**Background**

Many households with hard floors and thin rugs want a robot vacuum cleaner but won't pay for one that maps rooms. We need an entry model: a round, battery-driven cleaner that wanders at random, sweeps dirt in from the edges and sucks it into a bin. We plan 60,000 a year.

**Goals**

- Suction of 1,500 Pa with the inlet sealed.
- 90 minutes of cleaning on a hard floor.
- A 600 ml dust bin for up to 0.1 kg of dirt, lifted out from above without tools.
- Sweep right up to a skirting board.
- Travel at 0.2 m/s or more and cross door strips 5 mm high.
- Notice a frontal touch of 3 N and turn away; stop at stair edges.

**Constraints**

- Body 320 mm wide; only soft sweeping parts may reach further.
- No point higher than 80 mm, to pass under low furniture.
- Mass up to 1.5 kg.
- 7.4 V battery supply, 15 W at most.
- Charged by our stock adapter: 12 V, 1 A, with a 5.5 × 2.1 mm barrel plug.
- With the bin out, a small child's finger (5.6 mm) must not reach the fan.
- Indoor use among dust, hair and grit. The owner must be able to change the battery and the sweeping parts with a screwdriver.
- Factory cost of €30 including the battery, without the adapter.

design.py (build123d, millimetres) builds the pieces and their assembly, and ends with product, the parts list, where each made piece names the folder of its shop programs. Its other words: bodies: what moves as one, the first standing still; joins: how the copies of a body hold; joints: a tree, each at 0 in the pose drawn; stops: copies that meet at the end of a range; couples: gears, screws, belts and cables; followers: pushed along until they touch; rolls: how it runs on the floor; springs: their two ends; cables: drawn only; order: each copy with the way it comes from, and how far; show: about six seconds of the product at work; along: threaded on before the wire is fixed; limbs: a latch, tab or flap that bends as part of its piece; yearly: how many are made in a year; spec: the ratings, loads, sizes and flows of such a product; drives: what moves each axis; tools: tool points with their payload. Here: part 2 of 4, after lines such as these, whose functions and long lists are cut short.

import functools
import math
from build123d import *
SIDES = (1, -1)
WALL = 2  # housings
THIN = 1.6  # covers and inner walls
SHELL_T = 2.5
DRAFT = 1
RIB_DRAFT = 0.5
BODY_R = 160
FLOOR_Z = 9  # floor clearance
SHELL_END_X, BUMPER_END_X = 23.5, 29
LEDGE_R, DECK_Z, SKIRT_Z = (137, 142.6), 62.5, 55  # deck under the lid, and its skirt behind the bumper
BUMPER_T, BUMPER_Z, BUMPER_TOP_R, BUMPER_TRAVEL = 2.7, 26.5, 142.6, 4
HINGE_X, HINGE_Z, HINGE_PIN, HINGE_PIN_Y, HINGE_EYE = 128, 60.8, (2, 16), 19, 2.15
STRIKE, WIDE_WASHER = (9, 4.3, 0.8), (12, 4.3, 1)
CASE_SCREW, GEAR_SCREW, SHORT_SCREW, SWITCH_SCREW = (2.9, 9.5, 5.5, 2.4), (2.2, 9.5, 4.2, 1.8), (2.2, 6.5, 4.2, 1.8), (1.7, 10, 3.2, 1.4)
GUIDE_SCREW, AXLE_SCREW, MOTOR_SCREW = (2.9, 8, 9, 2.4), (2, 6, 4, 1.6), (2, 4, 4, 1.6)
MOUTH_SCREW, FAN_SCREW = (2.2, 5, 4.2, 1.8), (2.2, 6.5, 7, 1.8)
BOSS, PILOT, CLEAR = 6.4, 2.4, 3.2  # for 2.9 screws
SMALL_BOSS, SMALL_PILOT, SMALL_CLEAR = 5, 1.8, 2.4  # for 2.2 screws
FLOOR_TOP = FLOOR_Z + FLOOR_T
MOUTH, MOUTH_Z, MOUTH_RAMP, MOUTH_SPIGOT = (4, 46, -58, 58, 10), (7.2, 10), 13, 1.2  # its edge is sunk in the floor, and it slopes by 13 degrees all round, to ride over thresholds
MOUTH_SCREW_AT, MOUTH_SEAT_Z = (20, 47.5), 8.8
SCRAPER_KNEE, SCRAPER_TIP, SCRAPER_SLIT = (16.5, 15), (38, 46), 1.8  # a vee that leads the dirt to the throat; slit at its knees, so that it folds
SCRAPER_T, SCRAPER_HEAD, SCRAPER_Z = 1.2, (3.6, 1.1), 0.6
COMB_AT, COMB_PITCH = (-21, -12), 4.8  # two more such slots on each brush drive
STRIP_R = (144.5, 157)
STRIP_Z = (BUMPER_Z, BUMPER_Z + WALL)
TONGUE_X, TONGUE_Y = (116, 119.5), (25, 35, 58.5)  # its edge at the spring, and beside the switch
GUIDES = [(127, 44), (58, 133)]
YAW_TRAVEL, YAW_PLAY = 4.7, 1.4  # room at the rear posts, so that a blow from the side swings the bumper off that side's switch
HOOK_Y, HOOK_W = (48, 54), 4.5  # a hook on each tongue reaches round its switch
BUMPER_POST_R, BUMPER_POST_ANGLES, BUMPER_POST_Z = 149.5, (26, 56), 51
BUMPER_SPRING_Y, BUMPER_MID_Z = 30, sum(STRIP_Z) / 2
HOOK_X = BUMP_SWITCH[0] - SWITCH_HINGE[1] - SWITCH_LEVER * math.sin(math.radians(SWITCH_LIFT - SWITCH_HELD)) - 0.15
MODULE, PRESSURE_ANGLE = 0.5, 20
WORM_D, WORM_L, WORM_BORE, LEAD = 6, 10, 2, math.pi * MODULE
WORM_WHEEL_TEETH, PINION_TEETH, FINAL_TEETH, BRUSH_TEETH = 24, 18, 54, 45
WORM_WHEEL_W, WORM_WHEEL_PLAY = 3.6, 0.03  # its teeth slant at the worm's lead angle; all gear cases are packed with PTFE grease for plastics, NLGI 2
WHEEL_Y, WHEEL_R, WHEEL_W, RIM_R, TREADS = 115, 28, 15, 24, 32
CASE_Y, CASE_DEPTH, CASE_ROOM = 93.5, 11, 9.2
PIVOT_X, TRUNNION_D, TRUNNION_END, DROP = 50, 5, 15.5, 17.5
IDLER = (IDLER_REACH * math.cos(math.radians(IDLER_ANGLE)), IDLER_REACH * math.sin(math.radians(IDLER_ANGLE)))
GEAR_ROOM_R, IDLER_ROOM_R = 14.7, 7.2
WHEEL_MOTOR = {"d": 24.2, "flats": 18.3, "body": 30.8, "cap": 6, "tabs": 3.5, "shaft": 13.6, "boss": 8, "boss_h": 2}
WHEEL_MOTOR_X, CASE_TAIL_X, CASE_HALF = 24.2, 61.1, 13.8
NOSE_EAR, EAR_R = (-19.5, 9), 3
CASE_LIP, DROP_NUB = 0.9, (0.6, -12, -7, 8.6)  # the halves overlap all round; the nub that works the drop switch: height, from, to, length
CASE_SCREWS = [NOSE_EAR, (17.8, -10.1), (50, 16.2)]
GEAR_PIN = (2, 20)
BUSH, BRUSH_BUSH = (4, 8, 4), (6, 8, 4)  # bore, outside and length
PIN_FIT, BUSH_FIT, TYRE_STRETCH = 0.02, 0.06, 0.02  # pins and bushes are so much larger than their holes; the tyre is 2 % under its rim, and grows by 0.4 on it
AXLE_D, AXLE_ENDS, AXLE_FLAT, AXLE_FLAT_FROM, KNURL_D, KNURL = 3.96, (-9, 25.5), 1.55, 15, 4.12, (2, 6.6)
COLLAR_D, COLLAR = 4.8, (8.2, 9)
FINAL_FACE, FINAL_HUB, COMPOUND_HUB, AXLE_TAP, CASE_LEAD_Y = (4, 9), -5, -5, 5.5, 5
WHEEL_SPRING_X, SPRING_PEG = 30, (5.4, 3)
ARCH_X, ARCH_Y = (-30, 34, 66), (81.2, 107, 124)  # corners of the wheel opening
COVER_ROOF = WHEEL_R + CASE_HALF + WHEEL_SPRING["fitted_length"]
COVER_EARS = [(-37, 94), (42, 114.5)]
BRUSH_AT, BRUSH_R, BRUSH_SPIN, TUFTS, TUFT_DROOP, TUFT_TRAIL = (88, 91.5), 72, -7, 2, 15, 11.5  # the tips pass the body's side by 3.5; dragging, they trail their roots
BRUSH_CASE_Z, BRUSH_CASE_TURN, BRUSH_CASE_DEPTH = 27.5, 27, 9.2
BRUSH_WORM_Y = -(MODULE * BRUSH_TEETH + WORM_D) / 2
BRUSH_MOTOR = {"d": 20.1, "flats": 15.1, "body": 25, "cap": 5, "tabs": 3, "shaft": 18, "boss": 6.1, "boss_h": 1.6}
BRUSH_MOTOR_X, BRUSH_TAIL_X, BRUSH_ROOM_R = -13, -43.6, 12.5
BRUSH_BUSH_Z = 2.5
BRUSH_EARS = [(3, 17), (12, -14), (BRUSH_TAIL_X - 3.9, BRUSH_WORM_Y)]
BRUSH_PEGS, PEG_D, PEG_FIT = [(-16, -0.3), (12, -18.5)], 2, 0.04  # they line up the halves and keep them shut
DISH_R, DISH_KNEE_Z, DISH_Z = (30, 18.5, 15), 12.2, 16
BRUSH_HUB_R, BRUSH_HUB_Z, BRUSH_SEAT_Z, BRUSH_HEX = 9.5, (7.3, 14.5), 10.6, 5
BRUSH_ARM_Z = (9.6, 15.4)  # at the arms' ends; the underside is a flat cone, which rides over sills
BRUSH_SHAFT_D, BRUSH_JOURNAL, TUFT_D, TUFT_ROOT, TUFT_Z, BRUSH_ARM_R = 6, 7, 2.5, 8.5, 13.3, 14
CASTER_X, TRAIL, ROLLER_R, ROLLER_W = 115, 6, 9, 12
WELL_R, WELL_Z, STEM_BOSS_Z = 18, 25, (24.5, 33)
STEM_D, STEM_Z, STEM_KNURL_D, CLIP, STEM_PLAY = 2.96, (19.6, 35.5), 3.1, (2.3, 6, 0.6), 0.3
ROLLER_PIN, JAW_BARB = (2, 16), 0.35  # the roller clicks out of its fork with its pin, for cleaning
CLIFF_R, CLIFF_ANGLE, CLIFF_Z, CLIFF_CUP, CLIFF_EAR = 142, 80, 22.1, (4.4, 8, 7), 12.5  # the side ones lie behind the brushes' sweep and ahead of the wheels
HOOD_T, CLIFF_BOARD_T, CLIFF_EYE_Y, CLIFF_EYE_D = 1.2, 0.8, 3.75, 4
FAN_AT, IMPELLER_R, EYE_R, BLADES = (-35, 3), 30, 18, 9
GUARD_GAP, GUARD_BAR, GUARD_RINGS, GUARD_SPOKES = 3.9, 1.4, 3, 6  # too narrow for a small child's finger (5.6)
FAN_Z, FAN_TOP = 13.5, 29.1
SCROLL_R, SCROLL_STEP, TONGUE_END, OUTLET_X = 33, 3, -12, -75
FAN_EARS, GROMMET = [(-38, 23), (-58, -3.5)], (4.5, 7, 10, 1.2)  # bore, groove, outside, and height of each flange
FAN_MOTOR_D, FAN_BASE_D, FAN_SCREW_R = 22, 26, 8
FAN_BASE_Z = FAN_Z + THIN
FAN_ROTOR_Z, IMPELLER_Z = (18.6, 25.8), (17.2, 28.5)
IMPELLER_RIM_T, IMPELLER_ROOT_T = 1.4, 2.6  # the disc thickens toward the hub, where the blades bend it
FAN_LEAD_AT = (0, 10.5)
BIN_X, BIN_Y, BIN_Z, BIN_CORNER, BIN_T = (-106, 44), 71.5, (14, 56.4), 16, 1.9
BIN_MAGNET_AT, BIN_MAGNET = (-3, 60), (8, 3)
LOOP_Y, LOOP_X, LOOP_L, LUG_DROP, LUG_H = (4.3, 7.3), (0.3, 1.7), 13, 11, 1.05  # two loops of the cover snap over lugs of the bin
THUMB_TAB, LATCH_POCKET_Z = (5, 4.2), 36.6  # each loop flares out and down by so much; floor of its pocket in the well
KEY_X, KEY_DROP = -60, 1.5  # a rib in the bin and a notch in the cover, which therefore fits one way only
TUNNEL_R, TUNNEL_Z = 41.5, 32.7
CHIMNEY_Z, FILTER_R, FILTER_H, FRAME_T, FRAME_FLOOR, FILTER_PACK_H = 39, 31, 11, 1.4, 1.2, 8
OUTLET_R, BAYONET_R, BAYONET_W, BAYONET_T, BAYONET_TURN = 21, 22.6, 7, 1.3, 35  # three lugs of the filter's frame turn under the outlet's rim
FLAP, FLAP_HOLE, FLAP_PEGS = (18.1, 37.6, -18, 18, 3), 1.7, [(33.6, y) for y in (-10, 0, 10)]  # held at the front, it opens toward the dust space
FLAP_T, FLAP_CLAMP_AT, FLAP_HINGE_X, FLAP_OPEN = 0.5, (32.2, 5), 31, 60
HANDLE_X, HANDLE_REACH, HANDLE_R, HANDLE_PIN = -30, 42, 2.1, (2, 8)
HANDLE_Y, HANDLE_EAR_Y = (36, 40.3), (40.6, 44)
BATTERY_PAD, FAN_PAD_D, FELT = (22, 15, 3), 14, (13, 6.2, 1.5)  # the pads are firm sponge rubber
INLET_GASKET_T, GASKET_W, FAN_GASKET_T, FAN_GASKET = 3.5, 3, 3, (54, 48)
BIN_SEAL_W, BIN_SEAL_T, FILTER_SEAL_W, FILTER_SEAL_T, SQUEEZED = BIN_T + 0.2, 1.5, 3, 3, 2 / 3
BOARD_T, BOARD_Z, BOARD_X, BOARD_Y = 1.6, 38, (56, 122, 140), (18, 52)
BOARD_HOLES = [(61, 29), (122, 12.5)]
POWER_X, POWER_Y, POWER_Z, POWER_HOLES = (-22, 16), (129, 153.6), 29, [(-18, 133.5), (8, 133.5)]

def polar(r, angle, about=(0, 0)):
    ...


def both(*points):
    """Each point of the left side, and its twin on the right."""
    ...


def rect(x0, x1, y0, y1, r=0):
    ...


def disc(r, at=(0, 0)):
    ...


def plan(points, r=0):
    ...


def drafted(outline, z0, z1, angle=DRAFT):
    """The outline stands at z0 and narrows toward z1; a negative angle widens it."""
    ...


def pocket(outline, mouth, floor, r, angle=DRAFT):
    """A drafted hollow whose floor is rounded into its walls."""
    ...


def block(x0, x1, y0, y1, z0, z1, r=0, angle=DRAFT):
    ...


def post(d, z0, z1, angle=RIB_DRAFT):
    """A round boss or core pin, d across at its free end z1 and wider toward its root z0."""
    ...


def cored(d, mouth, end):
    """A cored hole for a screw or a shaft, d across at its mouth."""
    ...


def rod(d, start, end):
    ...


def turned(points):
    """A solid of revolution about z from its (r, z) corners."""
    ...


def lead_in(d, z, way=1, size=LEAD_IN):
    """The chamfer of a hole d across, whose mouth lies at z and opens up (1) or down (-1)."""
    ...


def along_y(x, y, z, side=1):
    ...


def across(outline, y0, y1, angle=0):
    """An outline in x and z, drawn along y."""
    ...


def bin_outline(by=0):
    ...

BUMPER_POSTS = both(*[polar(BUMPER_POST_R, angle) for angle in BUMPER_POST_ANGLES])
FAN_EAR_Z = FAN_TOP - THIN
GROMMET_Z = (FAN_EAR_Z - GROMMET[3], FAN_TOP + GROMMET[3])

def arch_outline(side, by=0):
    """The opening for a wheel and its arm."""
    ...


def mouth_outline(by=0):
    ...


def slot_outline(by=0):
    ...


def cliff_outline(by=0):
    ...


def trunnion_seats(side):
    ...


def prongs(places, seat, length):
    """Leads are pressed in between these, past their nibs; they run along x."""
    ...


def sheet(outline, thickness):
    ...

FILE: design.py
def scraper_leaves(half, by=0):
    """The middle leaf and the two wings, so thick to each side and longer by so much."""
    wing = Vector(SCRAPER_TIP) - Vector(SCRAPER_KNEE)
    slant, gap = math.degrees(math.atan2(wing.Y, wing.X)), SCRAPER_SLIT / 2 - by
    leaves = [rect(SCRAPER_KNEE[0] - half, SCRAPER_KNEE[0] + half, gap - SCRAPER_KNEE[1], SCRAPER_KNEE[1] - gap)]
    return leaves + [Pos(SCRAPER_KNEE[0], side * SCRAPER_KNEE[1]) * Rot(0, 0, side * slant) * rect(gap, wing.length + by, -half, half) for side in SIDES]


def scraper_head(by=0):
    (knee_x, knee_y), (tip_x, tip_y) = SCRAPER_KNEE, SCRAPER_TIP
    with BuildSketch() as outline:
        with BuildLine():
            FilletPolyline((tip_x, -tip_y), (knee_x, -knee_y), (knee_x, knee_y), (tip_x, tip_y), radius=4)
            offset(amount=SCRAPER_HEAD[0] / 2 + by)
        make_face()
    return outline.sketch


def make_mouth():
    face, top = MOUTH_Z
    with BuildPart() as mouth:
        add(drafted(mouth_outline(), FLOOR_Z, top, 0))
        add(drafted(mouth_outline(), FLOOR_Z, face, 90 - MOUTH_RAMP))
        add(drafted(slot_outline(MOUTH_SPIGOT), top, FLOOR_TOP))
        add(drafted(slot_outline(), FLOOR_TOP, face - 1, -DRAFT), mode=Mode.SUBTRACT)
        add(drafted(slot_outline(-0.2), face + 1.5, face - 0.5, -45), mode=Mode.SUBTRACT)  # bell mouth
        add(drafted(scraper_head(0.1), top - SCRAPER_HEAD[1], top + 0.01, 0), mode=Mode.SUBTRACT)
        add([drafted(leaf, face - 1, top, 0) for leaf in scraper_leaves(SCRAPER_T / 2 + 0.1, 0.1)], mode=Mode.SUBTRACT)
        with Locations(*both(MOUTH_SCREW_AT)):
            add(post(SMALL_CLEAR, face - 1, top + 1, 0), mode=Mode.SUBTRACT)
            add(post(4.8, face - 1, MOUTH_SEAT_Z, 0), mode=Mode.SUBTRACT)
    return mouth.part


def make_scraper():
    neck = MOUTH_Z[1] - SCRAPER_HEAD[1]
    with BuildPart() as scraper:
        add(drafted(scraper_head(), MOUTH_Z[1], neck, 0))
        add([drafted(leaf, neck, SCRAPER_Z) for leaf in scraper_leaves(SCRAPER_T / 2)])
    return scraper.part


def make_inlet_gasket():
    return sheet(slot_outline(GASKET_W) - slot_outline(), INLET_GASKET_T)


def make_cliff_hood():
    depth = CLIFF_CUP[2]
    with BuildPart() as hood:
        add(drafted(cliff_outline(), 0, HOOD_T - depth))
        add(drafted(cliff_board_outline(), 0, HOOD_T, 0))
        for side in SIDES:  # a cell for the lamp and one for the eye
            add(block(1.1 - CLIFF_CUP[0], CLIFF_CUP[0] - 1.1, side * 0.6, side * (CLIFF_CUP[1] - 1.1), HOOD_T, 2 * HOOD_T - depth, 1), mode=Mode.SUBTRACT)
        with Locations(*both((0, CLIFF_EYE_Y))):
            Hole(CLIFF_EYE_D / 2)
        with Locations((0, CLIFF_EAR)):
            add(post(SMALL_CLEAR, -1, 2, 0), mode=Mode.SUBTRACT)
    return hood.part


def cliff_board_outline():
    return rect(-5.5, 5.5, -CLIFF_EAR + 1, CLIFF_EAR + 3.5, 2)


def board(outline, holes, thickness=BOARD_T):
    with BuildPart() as bare:
        extrude(outline, thickness)
        with Locations(*holes):
            Hole(SMALL_CLEAR / 2)
    return bare.part


def make_cliff_board():
    return board(cliff_board_outline(), [(0, CLIFF_EAR)], CLIFF_BOARD_T)


MAIN_BOARD_CORNERS = [(BOARD_X[0], -BOARD_Y[1]), (BOARD_X[1], -BOARD_Y[1]), (BOARD_X[2], -BOARD_Y[0]), (BOARD_X[2], BOARD_Y[0]), (BOARD_X[1], BOARD_Y[1]), (BOARD_X[0], BOARD_Y[1])]


def make_main_board():
    return board(plan(MAIN_BOARD_CORNERS), both(*BOARD_HOLES))


def make_power_board():
    return board(rect(*POWER_X, *POWER_Y), POWER_HOLES)


def make_bumper_strip():
    low, high = STRIP_Z
    with BuildSketch() as outline:
        add(disc(STRIP_R[1]) - disc(STRIP_R[0]))
        for side in SIDES:
            (spring_x, switch_x), (inner, step, outer), back = TONGUE_X, TONGUE_Y, HOOK_X - HOOK_W
            tongue = [(spring_x, inner), (STRIP_R[0], inner), (STRIP_R[0], outer), (back, outer), (back, HOOK_Y[0]), (HOOK_X, HOOK_Y[0]), (HOOK_X, HOOK_Y[1]), (switch_x, HOOK_Y[1]), (switch_x, step), (spring_x, step)]
            add(plan([(x, side * y) for x, y in tongue][::side], 0.8))
            add(rect(spring_x - 5, spring_x + 1, side * BUMPER_SPRING_Y - 1.9, side * BUMPER_SPRING_Y + 1.9, 1))  # enters the spring
            x, y = GUIDES[1]
            add(rect(x - 7, x + 12, side * (y - 8), side * (y + 10), 3) & disc(STRIP_R[1] - 1))
        add(rect(0, BUMPER_END_X + 0.3, -BODY_R, BODY_R) + rect(-BODY_R, 0, -BODY_R, BODY_R), mode=Mode.SUBTRACT)
        with Locations(*both((GUIDES[0][0] + BUMPER_TRAVEL / 2, GUIDES[0][1]))):  # the slots' ends stop the bumper
            SlotCenterToCenter(BUMPER_TRAVEL - 0.4, BOSS + 0.45, mode=Mode.SUBTRACT)
        with Locations(*both((GUIDES[1][0] + YAW_TRAVEL / 2, GUIDES[1][1]))):
            RectangleRounded(BOSS + YAW_TRAVEL + 0.05, BOSS + 2 * YAW_PLAY, BOSS / 2, mode=Mode.SUBTRACT)
    with BuildPart() as strip:
        add(drafted(outline.sketch, low, high, 0))
        with Locations(*BUMPER_POSTS):
            add(post(7.2, low + 0.5, BUMPER_POST_Z))
            add(post(4.8, low - 1, BUMPER_POST_Z - THIN), mode=Mode.SUBTRACT)
            add(post(SMALL_CLEAR, low, BUMPER_POST_Z + 1, 0), mode=Mode.SUBTRACT)
    return strip.part


# ---- Gears


def teeth(count, thinned=0.05):
    """An involute gear's outline, with a tooth on +x and fully rounded roots."""
    pitch = MODULE * count / 2
    base, root, tip = pitch * math.cos(math.radians(PRESSURE_ANGLE)), pitch - 1.25 * MODULE, pitch + MODULE
    involute = lambda r: math.tan(a := math.acos(min(base / r, 1))) - a
    half = lambda r: math.degrees((LEAD / 2 - thinned) / (2 * pitch) + involute(pitch) - involute(r))
    start, step = max(base, pitch - 0.9 * MODULE), 360 / count
    flank = [start, (start + tip) / 2, tip]
    tooth = [Edge.make_three_point_arc(*[polar(r, side * half(r)) for r in flank]) for side in SIDES]
    tooth += [Edge.make_line(polar(tip, -half(tip)), polar(tip, half(tip))), Edge.make_three_point_arc(polar(start, half(start)), polar(root, step / 2), polar(start, step - half(start)))]
    outline = Face(Wire([edge.rotate(Axis.Z, k * step) for k in range(count) for edge in tooth]))
    return outline if outline.normal_at().Z > 0 else -outline


WORM_TIP_R, WORM_ROOT_R = WORM_D / 2 + MODULE, WORM_D / 2 - 1.25 * MODULE
WORM_ROOT_W = 0.37


def worm_wheel(count):
    """Right-hand helical teeth that lie along the worm's thread."""
    twist = math.degrees(WORM_WHEEL_W * (MODULE / WORM_D) / (MODULE * count / 2))
    start = Pos(0, 0, -WORM_WHEEL_W / 2) * Rot(0, 0, -twist / 2) * teeth(count, WORM_WHEEL_PLAY)
    return Solid.extrude_linear_with_rotation(start, (0, 0, 0), (0, 0, WORM_WHEEL_W), twist)


def make_worm():
    """Single start, right hand; the groove's middle lies on +x at z = 0. A flat anvil presses it on until it meets the shaft's end."""
    out = WORM_TIP_R + 0.1
    flare = WORM_ROOT_W / 2 + (out - WORM_ROOT_R) * math.tan(math.radians(PRESSURE_ANGLE))
    groove = Plane.XZ * plan([(WORM_ROOT_R, -WORM_ROOT_W / 2), (out, -flare), (out, flare), (WORM_ROOT_R, WORM_ROOT_W / 2)])
    turn = Solid.sweep(groove.face(), Wire([Edge.make_helix(LEAD, LEAD, WORM_D / 2)]), is_frenet=True)
    with BuildPart() as worm:
        Cylinder(WORM_TIP_R, WORM_L, rotation=(0, 0, 90))
        for k in range(-4, 4):
            add(Pos(0, 0, k * LEAD) * turn, mode=Mode.SUBTRACT, clean=False)
        Cylinder(WORM_BORE / 2, WORM_L, mode=Mode.SUBTRACT)
        add(lead_in(WORM_BORE, WORM_L / 2), mode=Mode.SUBTRACT)
    return worm.part


def make_compound_gear():
    half, end = WORM_WHEEL_W / 2, CASE_ROOM - 0.2
    with BuildPart() as gear:
        add(worm_wheel(WORM_WHEEL_TEETH))
        extrude(Plane.XY.offset(half) * teeth(PINION_TEETH), end - half)
        add(post(4.6, -half, COMPOUND_HUB))
        Hole(GEAR_PIN[0] / 2 + 0.06)
        add(lead_in(GEAR_PIN[0] + 0.12, end), mode=Mode.SUBTRACT)
    return gear.part


def make_final_gear():
    low, high = FINAL_FACE
    with BuildPart() as gear:
        extrude(Plane.XY.offset(low) * teeth(FINAL_TEETH), high - low - 0.3)
        for face, web in ((low - 1, low + 1.3), (high + 1, high - 1.6)):
            add(drafted(disc(11) - disc(3.8), web, face, -2), mode=Mode.SUBTRACT)
        add(post(7.2, low + 2, FINAL_HUB))
        add(post(7.2, low + 2, high))
        add([post(4, KNURL[0], high, 0), post(COLLAR_D + 0.4, COLLAR[0], high, 0), lead_in(4, COLLAR[0], size=0.2)], mode=Mode.SUBTRACT)
        add(post(4.15, FINAL_HUB, KNURL[0], DRAFT), mode=Mode.SUBTRACT)
    return gear.part


def make_axle():
    """The final gear is pressed over the knurl up to the collar; the hub sits on two flats, against the axle's end."""
    with BuildPart() as axle:
        add(post(AXLE_D, *AXLE_ENDS, 0))
        chamfer(axle.edges().filter_by(GeomType.CIRCLE), 0.3)
        add(turned([(0, KNURL[0] - 0.3), (AXLE_D / 2, KNURL[0] - 0.3), (KNURL_D / 2, KNURL[0]), (KNURL_D / 2, KNURL[1]), (AXLE_D / 2, KNURL[1] + 0.3), (0, KNURL[1] + 0.3)]))
        add(post(COLLAR_D, *COLLAR, 0))
        add([block(side * AXLE_FLAT, side * 3, -3, 3, AXLE_FLAT_FROM, AXLE_ENDS[1], angle=0) for side in SIDES], mode=Mode.SUBTRACT)
        add(post(AXLE_SCREW[0], AXLE_ENDS[1], AXLE_ENDS[1] - AXLE_TAP, 0), mode=Mode.SUBTRACT)
        add(turned([(0, AXLE_ENDS[1]), (0, AXLE_ENDS[1] - AXLE_TAP - 2), (0.8, AXLE_ENDS[1] - AXLE_TAP - 1.5), (0.8, AXLE_ENDS[1])]), mode=Mode.SUBTRACT)
    return axle.part


# ---- Wheel units

HUB_Z = (WHEEL_Y - CASE_Y - WHEEL_W / 2, WHEEL_Y - CASE_Y + WHEEL_W / 2)
HUB_WEB = AXLE_ENDS[1] + THIN
TYRE_KEYS, BEAD_H, BEAD_Z = 8, 0.8, (HUB_Z[0] + 1.5, HUB_Z[0] + 3)


def tyre_seat(r):
    """The rim: its bead keeps the tyre from walking off, and its keys from turning."""
    inner, outer = HUB_Z
    with BuildPart() as rim:
        add([post(2 * r, inner, BEAD_Z[0], 0), post(2 * (r + BEAD_H), *BEAD_Z, 0), drafted(disc(r), BEAD_Z[1], outer)])
        with PolarLocations(r - 0.5, TYRE_KEYS, start_angle=180 / TYRE_KEYS):
            add(drafted(disc(1.2), BEAD_Z[1], outer - 3))
    return rim.part


def make_hub():
    inner, outer = HUB_Z
    with BuildPart() as hub:
        add(tyre_seat(RIM_R))
        add(drafted(disc(RIM_R - THIN), inner, outer - WALL), mode=Mode.SUBTRACT)
        with PolarLocations(0, 6, start_angle=30):
            add(block(3, RIM_R - 1, -0.5, 0.5, inner + 4, outer - 1, angle=-RIB_DRAFT))
        add(post(8, outer - 1, AXLE_FLAT_FROM))
        add(drafted(disc(AXLE_D / 2 + 0.01) & rect(-AXLE_FLAT - 0.01, AXLE_FLAT + 0.01, -3, 3), AXLE_ENDS[1], AXLE_FLAT_FROM - 1, -RIB_DRAFT), mode=Mode.SUBTRACT)
        add([lead_in(2 * AXLE_FLAT, AXLE_FLAT_FROM, -1, 0.9), post(4.8, outer + 1, HUB_WEB, 3)], mode=Mode.SUBTRACT)
        Hole(1.1)
    return hub.part


def make_tyre():
    inner, outer = HUB_Z
    with BuildPart() as tyre:
        add(post(2 * WHEEL_R, inner, outer, 0))
        chamfer(tyre.edges().filter_by(GeomType.CIRCLE), 0.8)
        with PolarLocations(WHEEL_R, TREADS, start_angle=180 / TREADS):
            add(block(-1.2, 1, -1, 1, inner, outer, angle=0), mode=Mode.SUBTRACT)
        add(tyre_seat(RIM_R * (1 - TYRE_STRETCH)), mode=Mode.SUBTRACT)
    return tyre.part


def wheel_case_outline(by=0):
    """The room inside a gear case, larger all round by so much."""
    with BuildSketch() as outline:
        Circle(GEAR_ROOM_R + by)
        add(disc(IDLER_ROOM_R + by, IDLER))
        add(rect(0, CASE_TAIL_X - THIN + by, THIN - CASE_HALF - by, CASE_HALF - THIN + by))
        fillet([v for v in outline.vertices() if v.X > PIVOT_X], 0.5 + by)
    return outline.sketch


def motor_outline(motor, by=0):
    return disc(motor["d"] / 2 + by) & rect(-motor["d"], motor["d"], -motor["flats"] / 2 - by, motor["flats"] / 2 + by)


def lead_notch(tail_x, y):
    return rod(3.4, (tail_x - 2.4, y, 0), (tail_x + 2.4, y, 0))


@functools.cache
def wheel_case_half(outer):
    """Half a gear case, split on z = 0. The outer half carries the wheel's bush and takes the screws' tips."""
    motor_rear = WHEEL_MOTOR_X + WHEEL_MOTOR["body"]
    with BuildPart() as case:
        add(drafted(wheel_case_outline(THIN), 0, CASE_DEPTH))
        x, y = NOSE_EAR
        add(drafted(plan([(x, y - EAR_R + 0.2), (-GEAR_ROOM_R, y - EAR_R), (-4, GEAR_ROOM_R + 0.8), (x - 0.6, y + EAR_R - 0.2)]), 0, 2.4))  # web of the ear, which is the arm's lower stop
        if outer:
            add([block(x, -8, y - 0.8, y + 0.8, 0, 7), block(CASE_TAIL_X - 1, CASE_TAIL_X + DROP_NUB[0], *DROP_NUB[1:3], 0, DROP_NUB[3], 0.5)])
        with Locations(NOSE_EAR, CASE_SCREWS[2]):
            add(drafted(disc(EAR_R), 0, 8 if outer else 3))
        add(pocket(wheel_case_outline(), 0, CASE_ROOM, 0.3), mode=Mode.SUBTRACT)
        # the motor stands between a front wall and a rear rib
        add(block(WHEEL_MOTOR_X - 1.3, WHEEL_MOTOR_X, -CASE_HALF + 1, CASE_HALF - 1, CASE_ROOM + 0.5, 0, angle=RIB_DRAFT))
        add(rod(WHEEL_MOTOR["boss"] + 0.1, (WHEEL_MOTOR_X - 2, 0, 0), (WHEEL_MOTOR_X + 1, 0, 0)), mode=Mode.SUBTRACT)
        add(block(motor_rear + 0.05, motor_rear + 1.45, -CASE_HALF + 1, CASE_HALF - 1, CASE_ROOM + 0.5, 4.3, angle=RIB_DRAFT))
        with Locations(CASE_SCREWS[1]):
            add(post(SMALL_BOSS if outer else 6.8, CASE_ROOM + 0.5, 0))
        if outer:  # lip and rebate line up the halves, and keep grease in and dust out
            add(drafted(wheel_case_outline(THIN / 2 + 0.03) - wheel_case_outline(-0.2), 0, CASE_LIP + 0.1, 0), mode=Mode.SUBTRACT)
        else:
            add(drafted(wheel_case_outline(THIN / 2) - wheel_case_outline(), 0, -CASE_LIP, 0))
        add(lead_notch(CASE_TAIL_X, CASE_LEAD_Y), mode=Mode.SUBTRACT)
        with Locations(*CASE_SCREWS):
            add(cored(SMALL_PILOT + 0.05, 0, 7.2) if outer else post(SMALL_CLEAR, -1, 3, 0), mode=Mode.SUBTRACT)
        with Locations(CASE_SCREWS[1]):
            if not outer:
                add(post(4.5, CASE_DEPTH + 1, 3), mode=Mode.SUBTRACT)
        if outer:
            add(post(BUSH[1] + 3.2, CASE_ROOM + 0.5, CASE_ROOM + BUSH[2] + 1.2))
            add(post(BUSH[1] - BUSH_FIT, CASE_ROOM - 1, CASE_ROOM + BUSH[2], 0), mode=Mode.SUBTRACT)
            add([post(4.6, CASE_ROOM, CASE_ROOM + 8, 0), lead_in(BUSH[1] - BUSH_FIT, CASE_ROOM, -1)], mode=Mode.SUBTRACT)
        else:
            add(post(BUSH[1] + 3.2, CASE_ROOM + 0.5, CASE_ROOM - BUSH[2]))
            add([post(BUSH[1] - BUSH_FIT, 0, CASE_ROOM, 0), lead_in(BUSH[1] - BUSH_FIT, CASE_ROOM - BUSH[2], -1)], mode=Mode.SUBTRACT)
            add(Pos(IDLER) * post(4.6, CASE_ROOM + 0.5, CASE_ROOM - 4))
        with Locations(IDLER):  # seat of the gear pin
            if outer:
                add(post(4.6, CASE_DEPTH - 0.5, CASE_DEPTH + 2))
            add(post(GEAR_PIN[0] + (-PIN_FIT if outer else 0.04), 0, GEAR_PIN[1] / 2 + (1.8 if outer else -1.8), 0), mode=Mode.SUBTRACT)
            add(lead_in(GEAR_PIN[0], CASE_ROOM - (0 if outer else 4), -1), mode=Mode.SUBTRACT)
        with Locations((PIVOT_X, 0)):  # trunnion with its thrust collar
            add(post(8, CASE_DEPTH - 0.5, CASE_DEPTH + (2.2 if outer else 1)))
            add(post(TRUNNION_D, CASE_DEPTH, TRUNNION_END + (0.5 if outer else -0.7)))
            add(post(2.2, 0, TRUNNION_END - 2), mode=Mode.SUBTRACT)
        peg = rod(SPRING_PEG[0], (WHEEL_SPRING_X, CASE_HALF - 0.5, 0), (WHEEL_SPRING_X, CASE_HALF + SPRING_PEG[1], 0))
        add(peg & block(0, PIVOT_X, 0, PIVOT_X, 0, CASE_DEPTH, angle=0))
    return case.part


def mirrored(piece, about):
    with BuildPart() as twin:
        add(piece)
        mirror(about=about, mode=Mode.REPLACE)
    return twin.part


def make_left_inner_case():
    return wheel_case_half(False)


def make_left_outer_case():
    return mirrored(wheel_case_half(True), Plane.XY)


def make_right_inner_case():
    return mirrored(wheel_case_half(False), Plane.XY)


def make_right_outer_case():
    return wheel_case_half(True)


def cover_notch():
    """The motor's leads leave the wheel cover here."""
    return block(ARCH_X[2] - 1, ARCH_X[2] + 12, CASE_Y - 5, CASE_Y + 5, WHEEL_R - 1, WHEEL_R + 13, angle=3)


@functools.cache
def make_left_wheel_cover():
    stop_z, land = WHEEL_R + GEAR_ROOM_R + THIN - 0.14, CASE_ROOM - 1.2
    with BuildPart() as cover:
        add(drafted(arch_outline(1, WALL), WHEEL_R, COVER_ROOF + THIN, RIB_DRAFT))
        for x, y in COVER_EARS:
            add(block(x - 4.5, x + 7, y - 7, y + 4.5, WHEEL_R, WHEEL_R + WALL, 3, 0))
        add(pocket(arch_outline(1, 0.15), WHEEL_R, COVER_ROOF, 0.8, RIB_DRAFT), mode=Mode.SUBTRACT)
        add(block(-15, 15, ARCH_Y[1] - 0.5, ARCH_Y[2] - 0.5, COVER_ROOF - 1, COVER_ROOF + 3, 1, 0), mode=Mode.SUBTRACT)  # the tyre's crown
        # upper stop: a wall over the axle that stands on both sides of the gear case, and passes a load on the deck straight down
        add(block(-0.8, 0.8, ARCH_Y[0] - 0.5, CASE_Y + CASE_DEPTH + 0.8, stop_z, COVER_ROOF + 0.5, angle=-RIB_DRAFT) - block(-2, 2, CASE_Y - land, CASE_Y + land, stop_z - 1, stop_z + 0.6, angle=0))
        for y in (CASE_Y - land - 1.5, CASE_Y + land + 1.5):
            add(block(-6, 5, y - 0.55, y + 0.55, stop_z + 2, COVER_ROOF + 0.5, angle=-RIB_DRAFT))
            add(block(-6, 5, y - 1.2, y + 1.2, COVER_ROOF + 1, DECK_Z - SHELL_T - 0.1, 1, 0))
        with Locations((WHEEL_SPRING_X, CASE_Y)):
            add(post(SPRING_PEG[0], COVER_ROOF + 0.5, COVER_ROOF - SPRING_PEG[1], 5))
            add(post(2.6, COVER_ROOF - 4, COVER_ROOF, 0), mode=Mode.SUBTRACT)
        add([trunnion_seats(1), cover_notch()], mode=Mode.SUBTRACT)
        with Locations(*COVER_EARS):
            add(post(CLEAR, WHEEL_R - 1, WHEEL_R + 3, 0), mode=Mode.SUBTRACT)
    return cover.part


def make_right_wheel_cover():
    return mirrored(make_left_wheel_cover(), Plane.XZ)


# ---- Side brushes


def brush_case_outline(by=0):
    half = BRUSH_MOTOR["d"] / 2 + 0.1
    with BuildSketch() as outline:
        Circle(BRUSH_ROOM_R + by)
        add(rect(BRUSH_TAIL_X + THIN - by, BRUSH_MOTOR_X + 1 + by, BRUSH_WORM_Y - half - by, BRUSH_WORM_Y + half + by, 0.5 + by))
        add(rect(BRUSH_MOTOR_X, WORM_L / 2 + 1 + by, BRUSH_WORM_Y - 4.5 - by, BRUSH_WORM_Y + 9, 0.5 + by))
    return outline.sketch


COMB_PLACE = Pos(COMB_AT) * Rot(0, 0, 90 - BRUSH_CASE_TURN)  # its slots run across the robot


def brush_lead_notches():
    return [lead_notch(BRUSH_TAIL_X, BRUSH_WORM_Y + side * BRUSH_MOTOR["d"] / 3) for side in SIDES]

@functools.cache
def brush_case_half(lower):
    """Half a brush gear case, split on z = 0 and drawn toward +z."""
    room, half = BRUSH_CASE_DEPTH - THIN, BRUSH_MOTOR["d"] / 2
    motor_rear = BRUSH_MOTOR_X - BRUSH_MOTOR["body"]
    with BuildPart() as case:
        add(drafted(brush_case_outline(THIN), 0, BRUSH_CASE_DEPTH))
        with Locations(*BRUSH_EARS):
            add(post(7, 0, WALL, 0))
        with Locations(*BRUSH_PEGS):
            add(post(5.4, 0, WALL, 0))
        for (x, y), toward in zip(BRUSH_EARS, (260, 180, 0)):  # webs of the ears
            add(Pos(x, y) * Rot(0, 0, toward) * block(0, 5, -3.2, 3.2, 0, WALL, angle=0))
        add(block(0, BRUSH_PEGS[1][0], BRUSH_PEGS[1][1] - 1.6, BRUSH_EARS[1][1], 0, WALL, angle=0))
        add(drafted(brush_case_outline(), 0, room), mode=Mode.SUBTRACT)
        add(block(BRUSH_MOTOR_X, BRUSH_MOTOR_X + 1.4, BRUSH_WORM_Y - half - 1, BRUSH_WORM_Y + half + 0.8, room + 0.5, 0, angle=RIB_DRAFT))
        add(rod(BRUSH_MOTOR["boss"] + 0.1, (BRUSH_MOTOR_X - 1, BRUSH_WORM_Y, 0), (BRUSH_MOTOR_X + 2, BRUSH_WORM_Y, 0)), mode=Mode.SUBTRACT)
        add(block(motor_rear - 1.45, motor_rear - 0.05, BRUSH_WORM_Y - half - 1, BRUSH_WORM_Y + half + 1, room + 0.5, 3.4, angle=RIB_DRAFT))
        add(brush_lead_notches(), mode=Mode.SUBTRACT)
        add(post(BRUSH_BUSH[1] + 3.2, room + 0.5, BRUSH_BUSH_Z))  # seat of the bush
        if lower:
            add(post(9, room + 0.5, BRUSH_CASE_Z - DISH_Z))
        add(cored(BRUSH_SHAFT_D + 0.5, 0, BRUSH_CASE_Z if lower else room), mode=Mode.SUBTRACT)
        add([post(BRUSH_BUSH[1] - BUSH_FIT, 0, BRUSH_BUSH_Z + BRUSH_BUSH[2], 0), lead_in(BRUSH_BUSH[1] - BUSH_FIT, BRUSH_BUSH_Z, -1)], mode=Mode.SUBTRACT)
        with Locations(*BRUSH_PEGS):
            if lower:
                add(turned([(0, 0), (PEG_D / 2, 0), (PEG_D / 2, 0.3 - WALL), (PEG_D / 2 - 0.2, 0.1 - WALL), (0, 0.1 - WALL)]))
            else:
                add([post(PEG_D - PEG_FIT, -1, 3, 0), lead_in(PEG_D - PEG_FIT, 0, -1)], mode=Mode.SUBTRACT)
        if not lower:
            add([COMB_PLACE * prong for prong in prongs((-COMB_PITCH, 0, COMB_PITCH), BRUSH_CASE_DEPTH, 5)])
        with Locations(*BRUSH_EARS):
            add(post(SMALL_CLEAR, -1, 3, 0), mode=Mode.SUBTRACT)
    return case.part


def make_left_upper_brush_case():
    return brush_case_half(False)


def make_left_lower_brush_case():
    return mirrored(brush_case_half(True), Plane.XY)


def make_right_upper_brush_case():
    return mirrored(brush_case_half(False), Plane.XZ)


def make_right_lower_brush_case():
    return mirrored(make_left_lower_brush_case(), Plane.XZ)


def hexagon(across_flats):
    with BuildSketch() as outline:
        RegularPolygon(across_flats / 2, 6, major_radius=False)
    return outline.sketch


def make_brush_gear():
    half, end = WORM_WHEEL_W / 2, BRUSH_SEAT_Z - BRUSH_CASE_Z
    shoulder = BRUSH_HUB_Z[1] - BRUSH_CASE_Z
    with BuildPart() as gear:
        add(worm_wheel(BRUSH_TEETH))
        for side in SIDES:
            add(drafted(disc(9) - disc(4.2), side * 0.9, side * 3, -2), mode=Mode.SUBTRACT)
            add(post(8, 0, side * (half + 0.5)))
        add(drafted(disc(BRUSH_SHAFT_D / 2), 0, BRUSH_JOURNAL, RIB_DRAFT))
        add(drafted(disc(BRUSH_SHAFT_D / 2 + 0.01), 0, shoulder, RIB_DRAFT))
        add(drafted(hexagon(BRUSH_HEX), shoulder, end, RIB_DRAFT))
        add(post(2.4, BRUSH_JOURNAL + 1, end + 8), mode=Mode.SUBTRACT)
        add(cored(SMALL_PILOT + 0.05, end, end + 6.5), mode=Mode.SUBTRACT)
    return gear.part


TUFT_PLACES = [Rot(0, 0, 360 * k / TUFTS) * Pos(TUFT_ROOT, 0, TUFT_Z) * Rot(0, 90 + TUFT_DROOP, 0) for k in range(TUFTS)]
BRUSH_SCREW_Z = BRUSH_SEAT_Z - 1.5


def brush_hub_blank():
    """What the hub and its arms are cut from: a flat cone below, and a level top."""
    return turned([(0, BRUSH_HUB_Z[0]), (3.6, BRUSH_HUB_Z[0]), (BRUSH_ARM_R + 1, BRUSH_ARM_Z[0] + 0.2), (BRUSH_ARM_R + 1, BRUSH_ARM_Z[1]), (0, BRUSH_ARM_Z[1])])


def make_brush_hub(drilled=True):
    low, high = BRUSH_HUB_Z
    with BuildPart() as hub:
        add(drafted(disc(BRUSH_HUB_R), low, high, 2))
        add(drafted(disc(BRUSH_HUB_R - 1.8) - disc(4.4), BRUSH_SEAT_Z - 0.6, high + 1, -DRAFT), mode=Mode.SUBTRACT)
        with PolarLocations(0, TUFTS):
            add(block(FELT[0] / 2 + 0.3, BRUSH_ARM_R, -2.3, 2.3, low, BRUSH_ARM_Z[1], 0.6))
        add(brush_hub_blank(), mode=Mode.INTERSECT)
        add([drafted(hexagon(BRUSH_HEX + 0.02), BRUSH_SEAT_Z, high + 1, -RIB_DRAFT), lead_in(BRUSH_HEX + 0.1, high, size=0.6)], mode=Mode.SUBTRACT)
        add(post(4.8, low - 1, BRUSH_SCREW_Z, 3), mode=Mode.SUBTRACT)
        Hole(SMALL_CLEAR / 2)
        if drilled:
            with Locations(*TUFT_PLACES):
                add(turned([(0, -0.75), (TUFT_D / 2, 0), (TUFT_D / 2, 10), (0, 10)]), mode=Mode.SUBTRACT)
    return hub.part


def make_left_tuft():
    """Nylon bristles, bundled at the root and fanning out to 10 across; the floor bends their tips up by 4, and back."""
    bundle = BRUSH_ARM_R - TUFT_ROOT + 3
    with BuildPart() as tuft:
        add(post(TUFT_D + 0.04, 0, bundle, 0))
        for k in range(-4, 5):
            aside = TUFT_TRAIL + 1.15 * k
            tip = (TUFT_PLACES[0].inverse() * Pos(math.sqrt(BRUSH_R**2 - aside**2), aside, 0.55)).position
            path = Edge.make_tangent_arc((0.3 * (-1) ** k, 0.15 * k, bundle - 1), (0, 1.2 * k, tip.Z - bundle), tip)
            add(Solid.sweep(Face(Wire.make_circle(0.45, Plane(path @ 0, z_dir=path % 0))), Wire([path])))
    return tuft.part


def make_right_tuft():
    return mirrored(make_left_tuft(), Plane.XZ)


def make_felt_washer():
    return sheet(disc(FELT[0] / 2) - disc(FELT[1] / 2), FELT[2])


# ---- Caster

FORK_Y = (ROLLER_W / 2 + 0.4, ROLLER_PIN[1] / 2 + 1.5)
FORK_Z, FORK_R = (20, 22), 15.5
SKID = [(-11.2, 23), (-10, 7), (-8.6, 4.5), (-4, 3.5), (11.5, 11), (12, 23)]  # the cheeks lift the roller onto a threshold
JAW_X, JAW_BARB_Z = -TRAIL - ROLLER_PIN[0] / 2 - 0.02, ROLLER_R - 0.75


def jaw_window(side):
    """The slit that frees the rear of a cheek as a jaw; it runs up through the fork."""
    profile = [(JAW_X + JAW_BARB + 0.05, JAW_BARB_Z - 0.05), (JAW_X, JAW_BARB_Z + 0.45), (JAW_X, ROLLER_R + 0.6), (JAW_X - 0.9, ROLLER_R + 3), (JAW_X - 1.1, FORK_Z[1] + 1), (JAW_X + JAW_BARB + 0.2, FORK_Z[1] + 1)]
    return across(plan(profile), side * (FORK_Y[0] - 0.3), side * (FORK_Y[1] + 0.3))


def make_caster_fork():
    front = -TRAIL + ROLLER_PIN[0] / 2 + 0.02
    way_in = plan([(JAW_X + JAW_BARB, ROLLER_R), (JAW_X + JAW_BARB, JAW_BARB_Z - 0.4), (JAW_X - 0.5, 3), (front + 0.3, 3), (front, ROLLER_R)])
    with BuildPart() as fork:
        add(post(2 * FORK_R, *FORK_Z, 0))
        add(post(6.6, FORK_Z[1], STEM_BOSS_Z[0] - 0.02))
        add(post(6.6, FORK_Z[0], STEM_Z[0] - 1))
        for side in SIDES:
            add(across(plan(SKID, 1), side * 5, side * 11) & block(-WELL_R, WELL_R, side * FORK_Y[0], side * FORK_Y[1], FORK_Z[0] + 1, 0, angle=RIB_DRAFT))
            add([across(way_in, side * 5, side * 11), jaw_window(side)], mode=Mode.SUBTRACT)
        end = ROLLER_PIN[1] / 2 + 0.15
        add(rod(ROLLER_PIN[0] + 0.04, (-TRAIL, -end, ROLLER_R), (-TRAIL, end, ROLLER_R)), mode=Mode.SUBTRACT)
        add([post(3, STEM_Z[0], STEM_BOSS_Z[0] + 1, 0), lead_in(3, STEM_BOSS_Z[0])], mode=Mode.SUBTRACT)  # the stem is pressed down to this floor
    return fork.part


def make_caster_roller():
    half = ROLLER_W / 2
    with BuildPart() as roller:
        with BuildSketch(Plane.XZ):
            with BuildLine():
                Polyline((ROLLER_R - 1.2, half), (0, half), (0, -half), (ROLLER_R - 1.2, -half))
                ThreePointArc((ROLLER_R - 1.2, -half), (ROLLER_R, 0), (ROLLER_R - 1.2, half))
            make_face()
        revolve(axis=Axis.Z)
        for side in SIDES:
            add(drafted(disc(6.2) - disc(2.7), side * 1, side * (half + 1), -DRAFT), mode=Mode.SUBTRACT)
        Hole(ROLLER_PIN[0] / 2 + 0.08)
        add([lead_in(ROLLER_PIN[0] + 0.16, side * half, side) for side in SIDES], mode=Mode.SUBTRACT)
    return roller.part


STEM_GROOVE = (STEM_BOSS_Z[1] + STEM_PLAY, STEM_BOSS_Z[1] + STEM_PLAY + 0.7)
STEM_KNURL = (STEM_Z[0] + 0.5, STEM_BOSS_Z[0] - 0.5)


def make_caster_stem():
    r, knurl, groove = STEM_D / 2, STEM_KNURL_D / 2, CLIP[0] / 2
    return turned([(0, STEM_Z[0]), (r - 0.2, STEM_Z[0]), (knurl, STEM_KNURL[0]), (knurl, STEM_KNURL[1]), (r, STEM_KNURL[1] + 0.3), (r, STEM_GROOVE[0]), (groove, STEM_GROOVE[0]),
                   (groove, STEM_GROOVE[1]), (r, STEM_GROOVE[1]), (r, STEM_Z[1] - 0.3), (r - 0.3, STEM_Z[1]), (0, STEM_Z[1])])


# ---- Fan


def scroll_outline(by=0, end=OUTLET_X):
    """Three quarter circles, each a step larger, and the outlet that leaves toward the rear."""
    c, r = SCROLL_STEP / 2, SCROLL_R + by
    arcs = [((c, c), r, 180), ((c, -c), r + SCROLL_STEP, 90), ((-c, -c), r + 2 * SCROLL_STEP, 0)]
    outer_y = -c - arcs[2][1]
    with BuildSketch() as outline:
        with BuildLine():
            for centre, radius, start in arcs:
                CenterArc(centre, radius, start, -90)
            Polyline((-c, outer_y), (end, outer_y), (end, TONGUE_END + by), (c - r, TONGUE_END + by), (c - r, c))
        make_face()
    return outline.sketch


FAN_MOTOR_SCREWS = [polar(FAN_SCREW_R, angle) for angle in (30, 150, 270)]
FAN_PADS = [(22, 0), (-14, -26), (-14, 22)]


def make_fan_housing():
    with BuildPart() as housing:
        add(drafted(scroll_outline(THIN), FAN_TOP, FAN_Z))
        for x, y in FAN_EARS:
            r = GROMMET[2] / 2 + 0.8
            reach = (x - r, x + 24, y - r, y + r) if y > 0 else (x - r, x + r, y - 14, y + r)
            add(block(*reach, FAN_EAR_Z, FAN_TOP, r - 0.5, 0))
            add(Pos(x, y) * post(GROMMET[1], FAN_EAR_Z - 1, FAN_EAR_Z + 3, 0), mode=Mode.SUBTRACT)
        add(drafted(scroll_outline(0, OUTLET_X - 2), FAN_TOP, FAN_BASE_Z), mode=Mode.SUBTRACT)
        with Locations(*FAN_MOTOR_SCREWS):
            add(post(2.3, FAN_Z - 1, FAN_BASE_Z + 1, 0), mode=Mode.SUBTRACT)
        with Locations(FAN_LEAD_AT):
            add(post(5, FAN_Z - 1, FAN_BASE_Z + 1, 0), mode=Mode.SUBTRACT)
    return housing.part


def make_fan_cover():
    with BuildPart() as cover:
        add(drafted(scroll_outline(THIN), FAN_TOP, FAN_TOP + THIN, 0))
        add(drafted(scroll_outline(-0.1) - scroll_outline(-1.1, OUTLET_X - 2), FAN_TOP, FAN_TOP - 1.2, 0))  # tongue of the weld
        with BuildSketch(Plane.XY.offset(FAN_TOP)):  # the eye, with a guard for when the bin is out
            for k in range(GUARD_RINGS):
                r = EYE_R - k * (GUARD_GAP + GUARD_BAR)
                add(disc(r) - disc(r - GUARD_GAP))
            with PolarLocations(EYE_R / 2, GUARD_SPOKES):
                Rectangle(EYE_R + 1, GUARD_BAR, mode=Mode.SUBTRACT)
        extrude(amount=THIN, mode=Mode.SUBTRACT)
    return cover.part


def blade_outline():
    """A blade that curves back, for a fan that turns clockwise as seen from above."""
    inner, outer = EYE_R - 2, IMPELLER_R - 0.3
    with BuildSketch() as outline:
        with BuildLine():
            path = ThreePointArc(polar(inner, 0), polar((inner + outer) / 2, 27), polar(outer - 0.6, 45))
        SlotArc(path, 1.4)
    return outline.sketch


def make_impeller():
    """Bonded to its rotor, it is balanced to G 6.3 with putty inside the rim under its disc, before the housing is shut."""
    low, high = IMPELLER_Z
    with BuildPart() as impeller:
        add(turned([(0, low), (IMPELLER_R, low), (IMPELLER_R, low + IMPELLER_RIM_T), (FAN_MOTOR_D / 2, low + IMPELLER_ROOT_T), (0, low + IMPELLER_ROOT_T)]))
        add(drafted(disc(FAN_MOTOR_D / 2 + 1.5), low, FAN_ROTOR_Z[1] + 1.2, 2))
        fillet(impeller.edges().group_by(Axis.Z)[-1], 1.5)
        add([drafted(disc(IMPELLER_R - 2) - disc(IMPELLER_R - 3.2), low, low - 1, 0), post(2.6, FAN_ROTOR_Z[1] + 1, high, 10)])
        with PolarLocations(0, BLADES):
            add(drafted(blade_outline(), low + 1, high))
        add(post(FAN_MOTOR_D + 0.06, FAN_ROTOR_Z[1] - 3, FAN_ROTOR_Z[1], 0), mode=Mode.SUBTRACT)  # the land that centres it on the rotor, to which it is bonded
        add(post(FAN_MOTOR_D + 0.06, low - 1, FAN_ROTOR_Z[1] - 3, DRAFT), mode=Mode.SUBTRACT)
    return impeller.part


def make_fan_stator():
    """Driver board, bearing tube and wound stator of a flat outrunner."""
    with BuildPart() as stator:
        add(post(FAN_BASE_D, FAN_BASE_Z, FAN_BASE_Z + 1.6, 0))
        add(post(FAN_MOTOR_D - 2.6, FAN_BASE_Z, FAN_ROTOR_Z[1] - 1.4, 0))
        add(post(2.06, FAN_BASE_Z + 1, FAN_ROTOR_Z[1], 0), mode=Mode.SUBTRACT)
        with Locations(*FAN_MOTOR_SCREWS):
            add(post(MOTOR_SCREW[0], FAN_BASE_Z, FAN_BASE_Z + 3.5, 0), mode=Mode.SUBTRACT)
    return stator.part


def make_fan_rotor():
    with BuildPart() as rotor:
        add(post(FAN_MOTOR_D, *FAN_ROTOR_Z, 0))
        chamfer(rotor.edges().group_by(Axis.Z)[-1], 0.4)
        add(post(FAN_MOTOR_D - 2, FAN_ROTOR_Z[0], FAN_ROTOR_Z[1] - 1, 0), mode=Mode.SUBTRACT)
        add(post(2, FAN_BASE_Z + 1.05, FAN_ROTOR_Z[1] - 0.5, 0))
    return rotor.part


def make_grommet():
    bore, groove, outside = (d / 2 for d in GROMMET[:3])
    low, high = GROMMET_Z
    return turned([(bore, low), (outside - 0.4, low), (outside, low + 0.4), (outside, FAN_EAR_Z), (groove, FAN_EAR_Z), (groove, FAN_TOP), (outside, FAN_TOP), (outside, high - 0.4), (outside - 0.4, high), (bore, high)])


def make_fan_pad():
    return sheet(disc(FAN_PAD_D / 2), FAN_Z - FLOOR_TOP)


def make_fan_gasket():
    return sheet(disc(FAN_GASKET[0] / 2) - disc(FAN_GASKET[1] / 2), FAN_GASKET_T)


# ---- Dust bin

BIN_TOP = BIN_Z[1]
BIN_FLARE = (BIN_TOP - BIN_Z[0]) * math.tan(math.radians(DRAFT))
BIN_ENDS = [Pos(BIN_X[1] + BIN_FLARE, 0), Pos(BIN_X[0] - BIN_FLARE, 0) * Rot(0, 0, 180)]  # x points outward from the rim
COVER_Z = BIN_TOP + BIN_SEAL_T * SQUEEZED
LUG_Z = COVER_Z - LUG_DROP
FILTER_SEAT_Z = TUNNEL_Z + BIN_T
FILTER_Z = FILTER_SEAT_Z + FILTER_SEAL_T * SQUEEZED
HANDLE_Z = COVER_Z + BIN_T + HANDLE_R + 0.02


def tunnel(by=0):
    """The bin straddles the fan."""
    with BuildSketch() as outline:
        add(disc(TUNNEL_R + by, (FAN_AT[0], 0)))
        add(rect(BIN_X[0] - 30, FAN_AT[0], -TUNNEL_R - by, TUNNEL_R + by))
    return drafted(outline.sketch, BIN_Z[0], TUNNEL_Z + by)


def chimney(by=0):
    return drafted(slot_outline(by), BIN_Z[0], CHIMNEY_Z)


def over_lug():
    return block(-0.8, 8, 0.6 - LOOP_Y[0], LOOP_Y[0] - 0.6, LUG_Z, BIN_TOP + 1, angle=-DRAFT)


def loop_window():
    return block(0, 8, -LOOP_Y[0], LOOP_Y[0], LUG_Z, COVER_Z + BIN_T + 1, angle=-RIB_DRAFT)


def loop_width():
    return block(-1, 3 * THUMB_TAB[0], -LOOP_Y[1], LOOP_Y[1], COVER_Z, COVER_Z - 2 * LOOP_L, angle=RIB_DRAFT)


def bayonet_outline(by=0):
    return rect(0, 2 * BAYONET_R, -BAYONET_W / 2 - by, BAYONET_W / 2 + by) & disc(BAYONET_R + by)


def loop_profile():
    """The inner and the outer face of a loop, from the cover down to the end of its thumb tab."""
    knee, (out, down), lean = COVER_Z - LOOP_L, THUMB_TAB, LOOP_L * math.tan(math.radians(RIB_DRAFT))
    inner = [(LOOP_X[0], COVER_Z), (LOOP_X[0] + lean, knee), (LOOP_X[1] + out - 1, knee - down)]
    return inner, [(LOOP_X[1], COVER_Z), (LOOP_X[1] + lean, knee + 0.8), (LOOP_X[1] + out, knee - down + 0.9)]


def make_bin():
    lug = across(plan([(-0.6, LUG_Z), (LUG_H, LUG_Z), (LUG_H, LUG_Z + 1), (0, BIN_TOP), (-0.6, BIN_TOP)]), -LOOP_Y[1], LOOP_Y[1]) & over_lug()
    with BuildPart() as body:
        add(drafted(bin_outline(), *BIN_Z, -DRAFT))
        add(drafted(bin_outline(-BIN_T), BIN_Z[0] + BIN_T, BIN_TOP + 1, -DRAFT) - tunnel(BIN_T) - chimney(BIN_T), mode=Mode.SUBTRACT)
        add(block(KEY_X - 0.6, KEY_X + 0.6, BIN_Y - BIN_T - 1.6, BIN_Y - 1, BIN_TOP - KEY_DROP, BIN_Z[0] + 1, angle=-RIB_DRAFT))
        with Locations(*BIN_ENDS):
            add(lug)
        with Locations(*both(BIN_MAGNET_AT)):  # seats of the washers that the magnets draw down
            add(post(WIDE_WASHER[0] + 3, BIN_Z[0] + 1, BIN_Z[0] + 2.8))
            add(post(WIDE_WASHER[0] + 0.1, BIN_Z[0] - 1, BIN_Z[0] + WIDE_WASHER[2] + 0.05, 0), mode=Mode.SUBTRACT)
        with Locations(*FLAP_PEGS):  # pegs of the flap, on ribs
            add(block(-3, 1.4, -1.2, 1.2, CHIMNEY_Z, BIN_Z[0] + 1, angle=-RIB_DRAFT))
            add(post(2.1, CHIMNEY_Z, CHIMNEY_Z + 2.8, 0))
        add(tunnel(), mode=Mode.SUBTRACT)
        add(drafted(slot_outline(), BIN_Z[0], CHIMNEY_Z + 1), mode=Mode.SUBTRACT)
        with Locations(FAN_AT):  # outlet, with a gap, a detent and a stop for each lug of the filter's frame
            add(post(2 * OUTLET_R, TUNNEL_Z - 1, FILTER_SEAT_Z + 1, 0), mode=Mode.SUBTRACT)
            with PolarLocations(0, 3, start_angle=BAYONET_TURN):
                add(drafted(bayonet_outline(0.4), TUNNEL_Z - 1, FILTER_SEAT_Z + 1, 0), mode=Mode.SUBTRACT)
            with PolarLocations(0, 3):
                half, rim = BAYONET_W / 2 + 0.1, (OUTLET_R + 0.1, BAYONET_R + 0.3)
                add(block(*rim, -half - 1.5, -half, TUNNEL_Z + 0.5, TUNNEL_Z - BAYONET_T, angle=0))
                add(rod(1.6, (rim[0], half + 0.6, TUNNEL_Z + 0.5), (rim[1], half + 0.6, TUNNEL_Z + 0.5)))
    return body.part


def make_bin_cover():
    with BuildPart() as cover:
        add(drafted(bin_outline(BIN_FLARE), COVER_Z, COVER_Z + BIN_T, 0))
        add(drafted(bin_outline(BIN_FLARE - BIN_SEAL_W), COVER_Z, COVER_Z - 7))  # spigot, round which the seal lies
        add(drafted(bin_outline(BIN_FLARE - BIN_T - 1.7), COVER_Z, COVER_Z - 8, -DRAFT), mode=Mode.SUBTRACT)
        add(block(KEY_X - 1.6, KEY_X + 1.6, BIN_Y - 6, BIN_Y, COVER_Z - 8, BIN_TOP - KEY_DROP + 0.5, angle=3), mode=Mode.SUBTRACT)
        inner, outer = loop_profile()
        with Locations(*BIN_ENDS):
            add(block(-1, LOOP_X[1], -LOOP_Y[1], LOOP_Y[1], COVER_Z, COVER_Z + BIN_T, angle=0))
            add(across(plan([*inner, (outer[-1][0], inner[-1][1]), *outer[::-1]]), -LOOP_Y[1] - 1, LOOP_Y[1] + 1) & loop_width())
            add(loop_window(), mode=Mode.SUBTRACT)
        with Locations(*both(FLAP_CLAMP_AT)):  # these hold the flap's root down
            add(post(2, COVER_Z + 0.5, CHIMNEY_Z + FLAP_T))
        for side in SIDES:  # ears of the handle; a flat punch presses each pin in until it meets the ear
            y0, y1 = (side * y for y in HANDLE_EAR_Y)
            add([rod(4.8, (HANDLE_X, y0, HANDLE_Z), (HANDLE_X, y1, HANDLE_Z)), block(HANDLE_X - 2.4, HANDLE_X + 2.4, y0, y1, COVER_Z + 1, HANDLE_Z, angle=0)])
            add(handle_bore(side), mode=Mode.SUBTRACT)
    return cover.part


def handle_bore(side):
    d = HANDLE_PIN[0] - PIN_FIT
    return along_y(HANDLE_X, 0, HANDLE_Z, side) * (post(d, HANDLE_EAR_Y[0] - 0.5, HANDLE_EAR_Y[1], 0) + lead_in(d, HANDLE_EAR_Y[1]))


def make_bin_handle():
    """A bail, with its pivot on the y axis."""
    inner, outer = HANDLE_Y
    with BuildPart() as handle:
        add([block(-HANDLE_REACH, 0, side * inner, side * outer, -1.4, 1.4, angle=0) for side in SIDES])
        add([rod(2 * HANDLE_R, (-HANDLE_REACH, -outer, 0), (-HANDLE_REACH, outer, 0)), block(-HANDLE_REACH, 7 - HANDLE_REACH, -outer, outer, -1.4, 1.4, angle=0)])
        add([rod(2 * HANDLE_R, (0, side * inner, 0), (0, side * outer, 0)) for side in SIDES])
        add(rod(HANDLE_PIN[0] + 0.2, (0, -outer, 0), (0, outer, 0)), mode=Mode.SUBTRACT)
    return handle.part


def make_bin_seal():
    return sheet(bin_outline(BIN_FLARE) - bin_outline(BIN_FLARE - BIN_SEAL_W), BIN_SEAL_T)


def make_filter_seal():
    return sheet(disc(FILTER_R) - disc(FILTER_R - FILTER_SEAL_W), FILTER_SEAL_T)


def make_flap():
    return sheet(rect(*FLAP) - [disc(FLAP_HOLE / 2, at) for at in FLAP_PEGS], FLAP_T)


BAYONET_Z, BAYONET_ROOT_R = TUNNEL_Z - FILTER_Z, OUTLET_R - 0.3  # in the frame, whose floor lies on z = 0


def bayonet_window():
    return drafted(bayonet_outline(0.2) - disc(BAYONET_ROOT_R), BAYONET_Z, FRAME_FLOOR + 1, -DRAFT)


def make_filter_frame():
    """It is pressed on its seal and turned clockwise by its three wings, and so stays in when the bin is tipped out."""
    leg = (disc(OUTLET_R - 0.2) - disc(OUTLET_R - 0.2 - THIN)) & rect(0, FILTER_R, -BAYONET_W, BAYONET_W)
    half, foot = BAYONET_W / 2, BAYONET_Z - BAYONET_T
    ramp = Rot(0, 0, 90) * across(plan([(-half - 0.1, BAYONET_Z - 0.7), (-half + 2.2, BAYONET_Z + 0.02), (-half - 0.1, BAYONET_Z + 0.02)]), -FILTER_R, 0) - post(2 * BAYONET_ROOT_R, foot, 0, 0)
    with BuildPart() as frame:
        add(drafted(disc(FILTER_R), 0, FILTER_H))
        add(post(2 * (FILTER_R - FRAME_T - 0.1), FILTER_H + 1, FILTER_H - FILTER_PACK_H, DRAFT), mode=Mode.SUBTRACT)
        add(post(2 * (FILTER_R - 2 * FRAME_T), FILTER_H, FRAME_FLOOR, DRAFT), mode=Mode.SUBTRACT)
        Hole(EYE_R)
        with PolarLocations(0, 3):
            add([drafted(leg, 0, foot), drafted(bayonet_outline() - disc(OUTLET_R - 1), BAYONET_Z, foot, 0)])
            add([bayonet_window(), ramp], mode=Mode.SUBTRACT)
        with PolarLocations(0, 3, start_angle=60):
            add(block(FILTER_R - 1, FILTER_R + 7, -0.8, 0.8, 0, FILTER_H, 0.6))
    return frame.part


def make_filter():
    """Pleated paper under a nylon mesh, in a band."""
    r, high = FILTER_R - FRAME_T - 0.15, FILTER_PACK_H
    with BuildPart() as element:
        add(drafted(disc(r) - disc(r - 1.5), 0, high, 0))
        with BuildSketch(Plane.XZ) as pleats:
            folds = [(x, 0.5 if k % 2 else high - 2) for k, x in enumerate(range(-FILTER_R - 2, FILTER_R + 3, 3))]
            Polygon(*folds, *[(x, z + 1) for x, z in reversed(folds)], align=None)
        add(Solid.extrude((Pos(0, -FILTER_R) * pleats.sketch).face(), (0, 2 * FILTER_R, 0)) & post(2 * r - 2, 0, high, 0))
        add(post(2 * r - 2, high - 0.4, high, 0))
    return element.part


# ---- Bought parts


def screw(size, tapping=True):
    """A pan head screw; the face under its head lies on z = 0."""
    d, length, head, high = size
    point = 0.8 * d if tapping else 0.25
    top = min(head, 1.9 * d) / 2
    with BuildPart() as part:
        add(turned([(0, -length), (0.1 * d if tapping else 0.38 * d, -length), (d / 2, point - length), (d / 2, 0), (head / 2, 0), (head / 2, 0.35 * high if head > 2 * top + 1 else 0.55 * high),
                    *([(top, 0.4 * high)] if head > 2 * top + 1 else []), (0.65 * top, high), (0, high)]))
        with PolarLocations(0, 2, angular_range=180):
            add(block(-0.5 * top, 0.5 * top, -0.1 * d, 0.1 * d, high - 0.4 * d, high, angle=0), mode=Mode.SUBTRACT)
    return part.part


def make_case_screw():
    return screw(CASE_SCREW)


def make_gear_screw():
    return screw(GEAR_SCREW)


def make_short_screw():
    return screw(SHORT_SCREW)


def make_switch_screw():
    return screw(SWITCH_SCREW)


def make_mouth_screw():
    return screw(MOUTH_SCREW)


def make_fan_screw():
    return screw(FAN_SCREW)


def make_guide_screw():
    return screw(GUIDE_SCREW)


def make_axle_screw():
    return screw(AXLE_SCREW, tapping=False)


def make_motor_screw():
    return screw(MOTOR_SCREW, tapping=False)


def ring(outer, bore, length, edge=0):
    with BuildPart() as part:
        Cylinder(outer / 2, length, align=(Align.CENTER, Align.CENTER, Align.MIN))
        if bore:
            Hole(bore / 2)
        if edge:
            chamfer(part.edges().filter_by(GeomType.CIRCLE), edge)
    return part.part


def knurled_pin(d, length):
    """A hinge pin for plastics: the ribs at its tail bite into the outer eye."""
    with BuildPart() as pin:
        add(ring(d, 0, length, 0.2))
        with PolarLocations(d / 2 - 0.12, 12):
            add(post(0.3, length - 2.4, length - 0.3, 0))
    return pin.part


def make_hinge_pin():
    return knurled_pin(*HINGE_PIN)


def make_gear_pin():
    return ring(GEAR_PIN[0], 0, GEAR_PIN[1], 0.2)
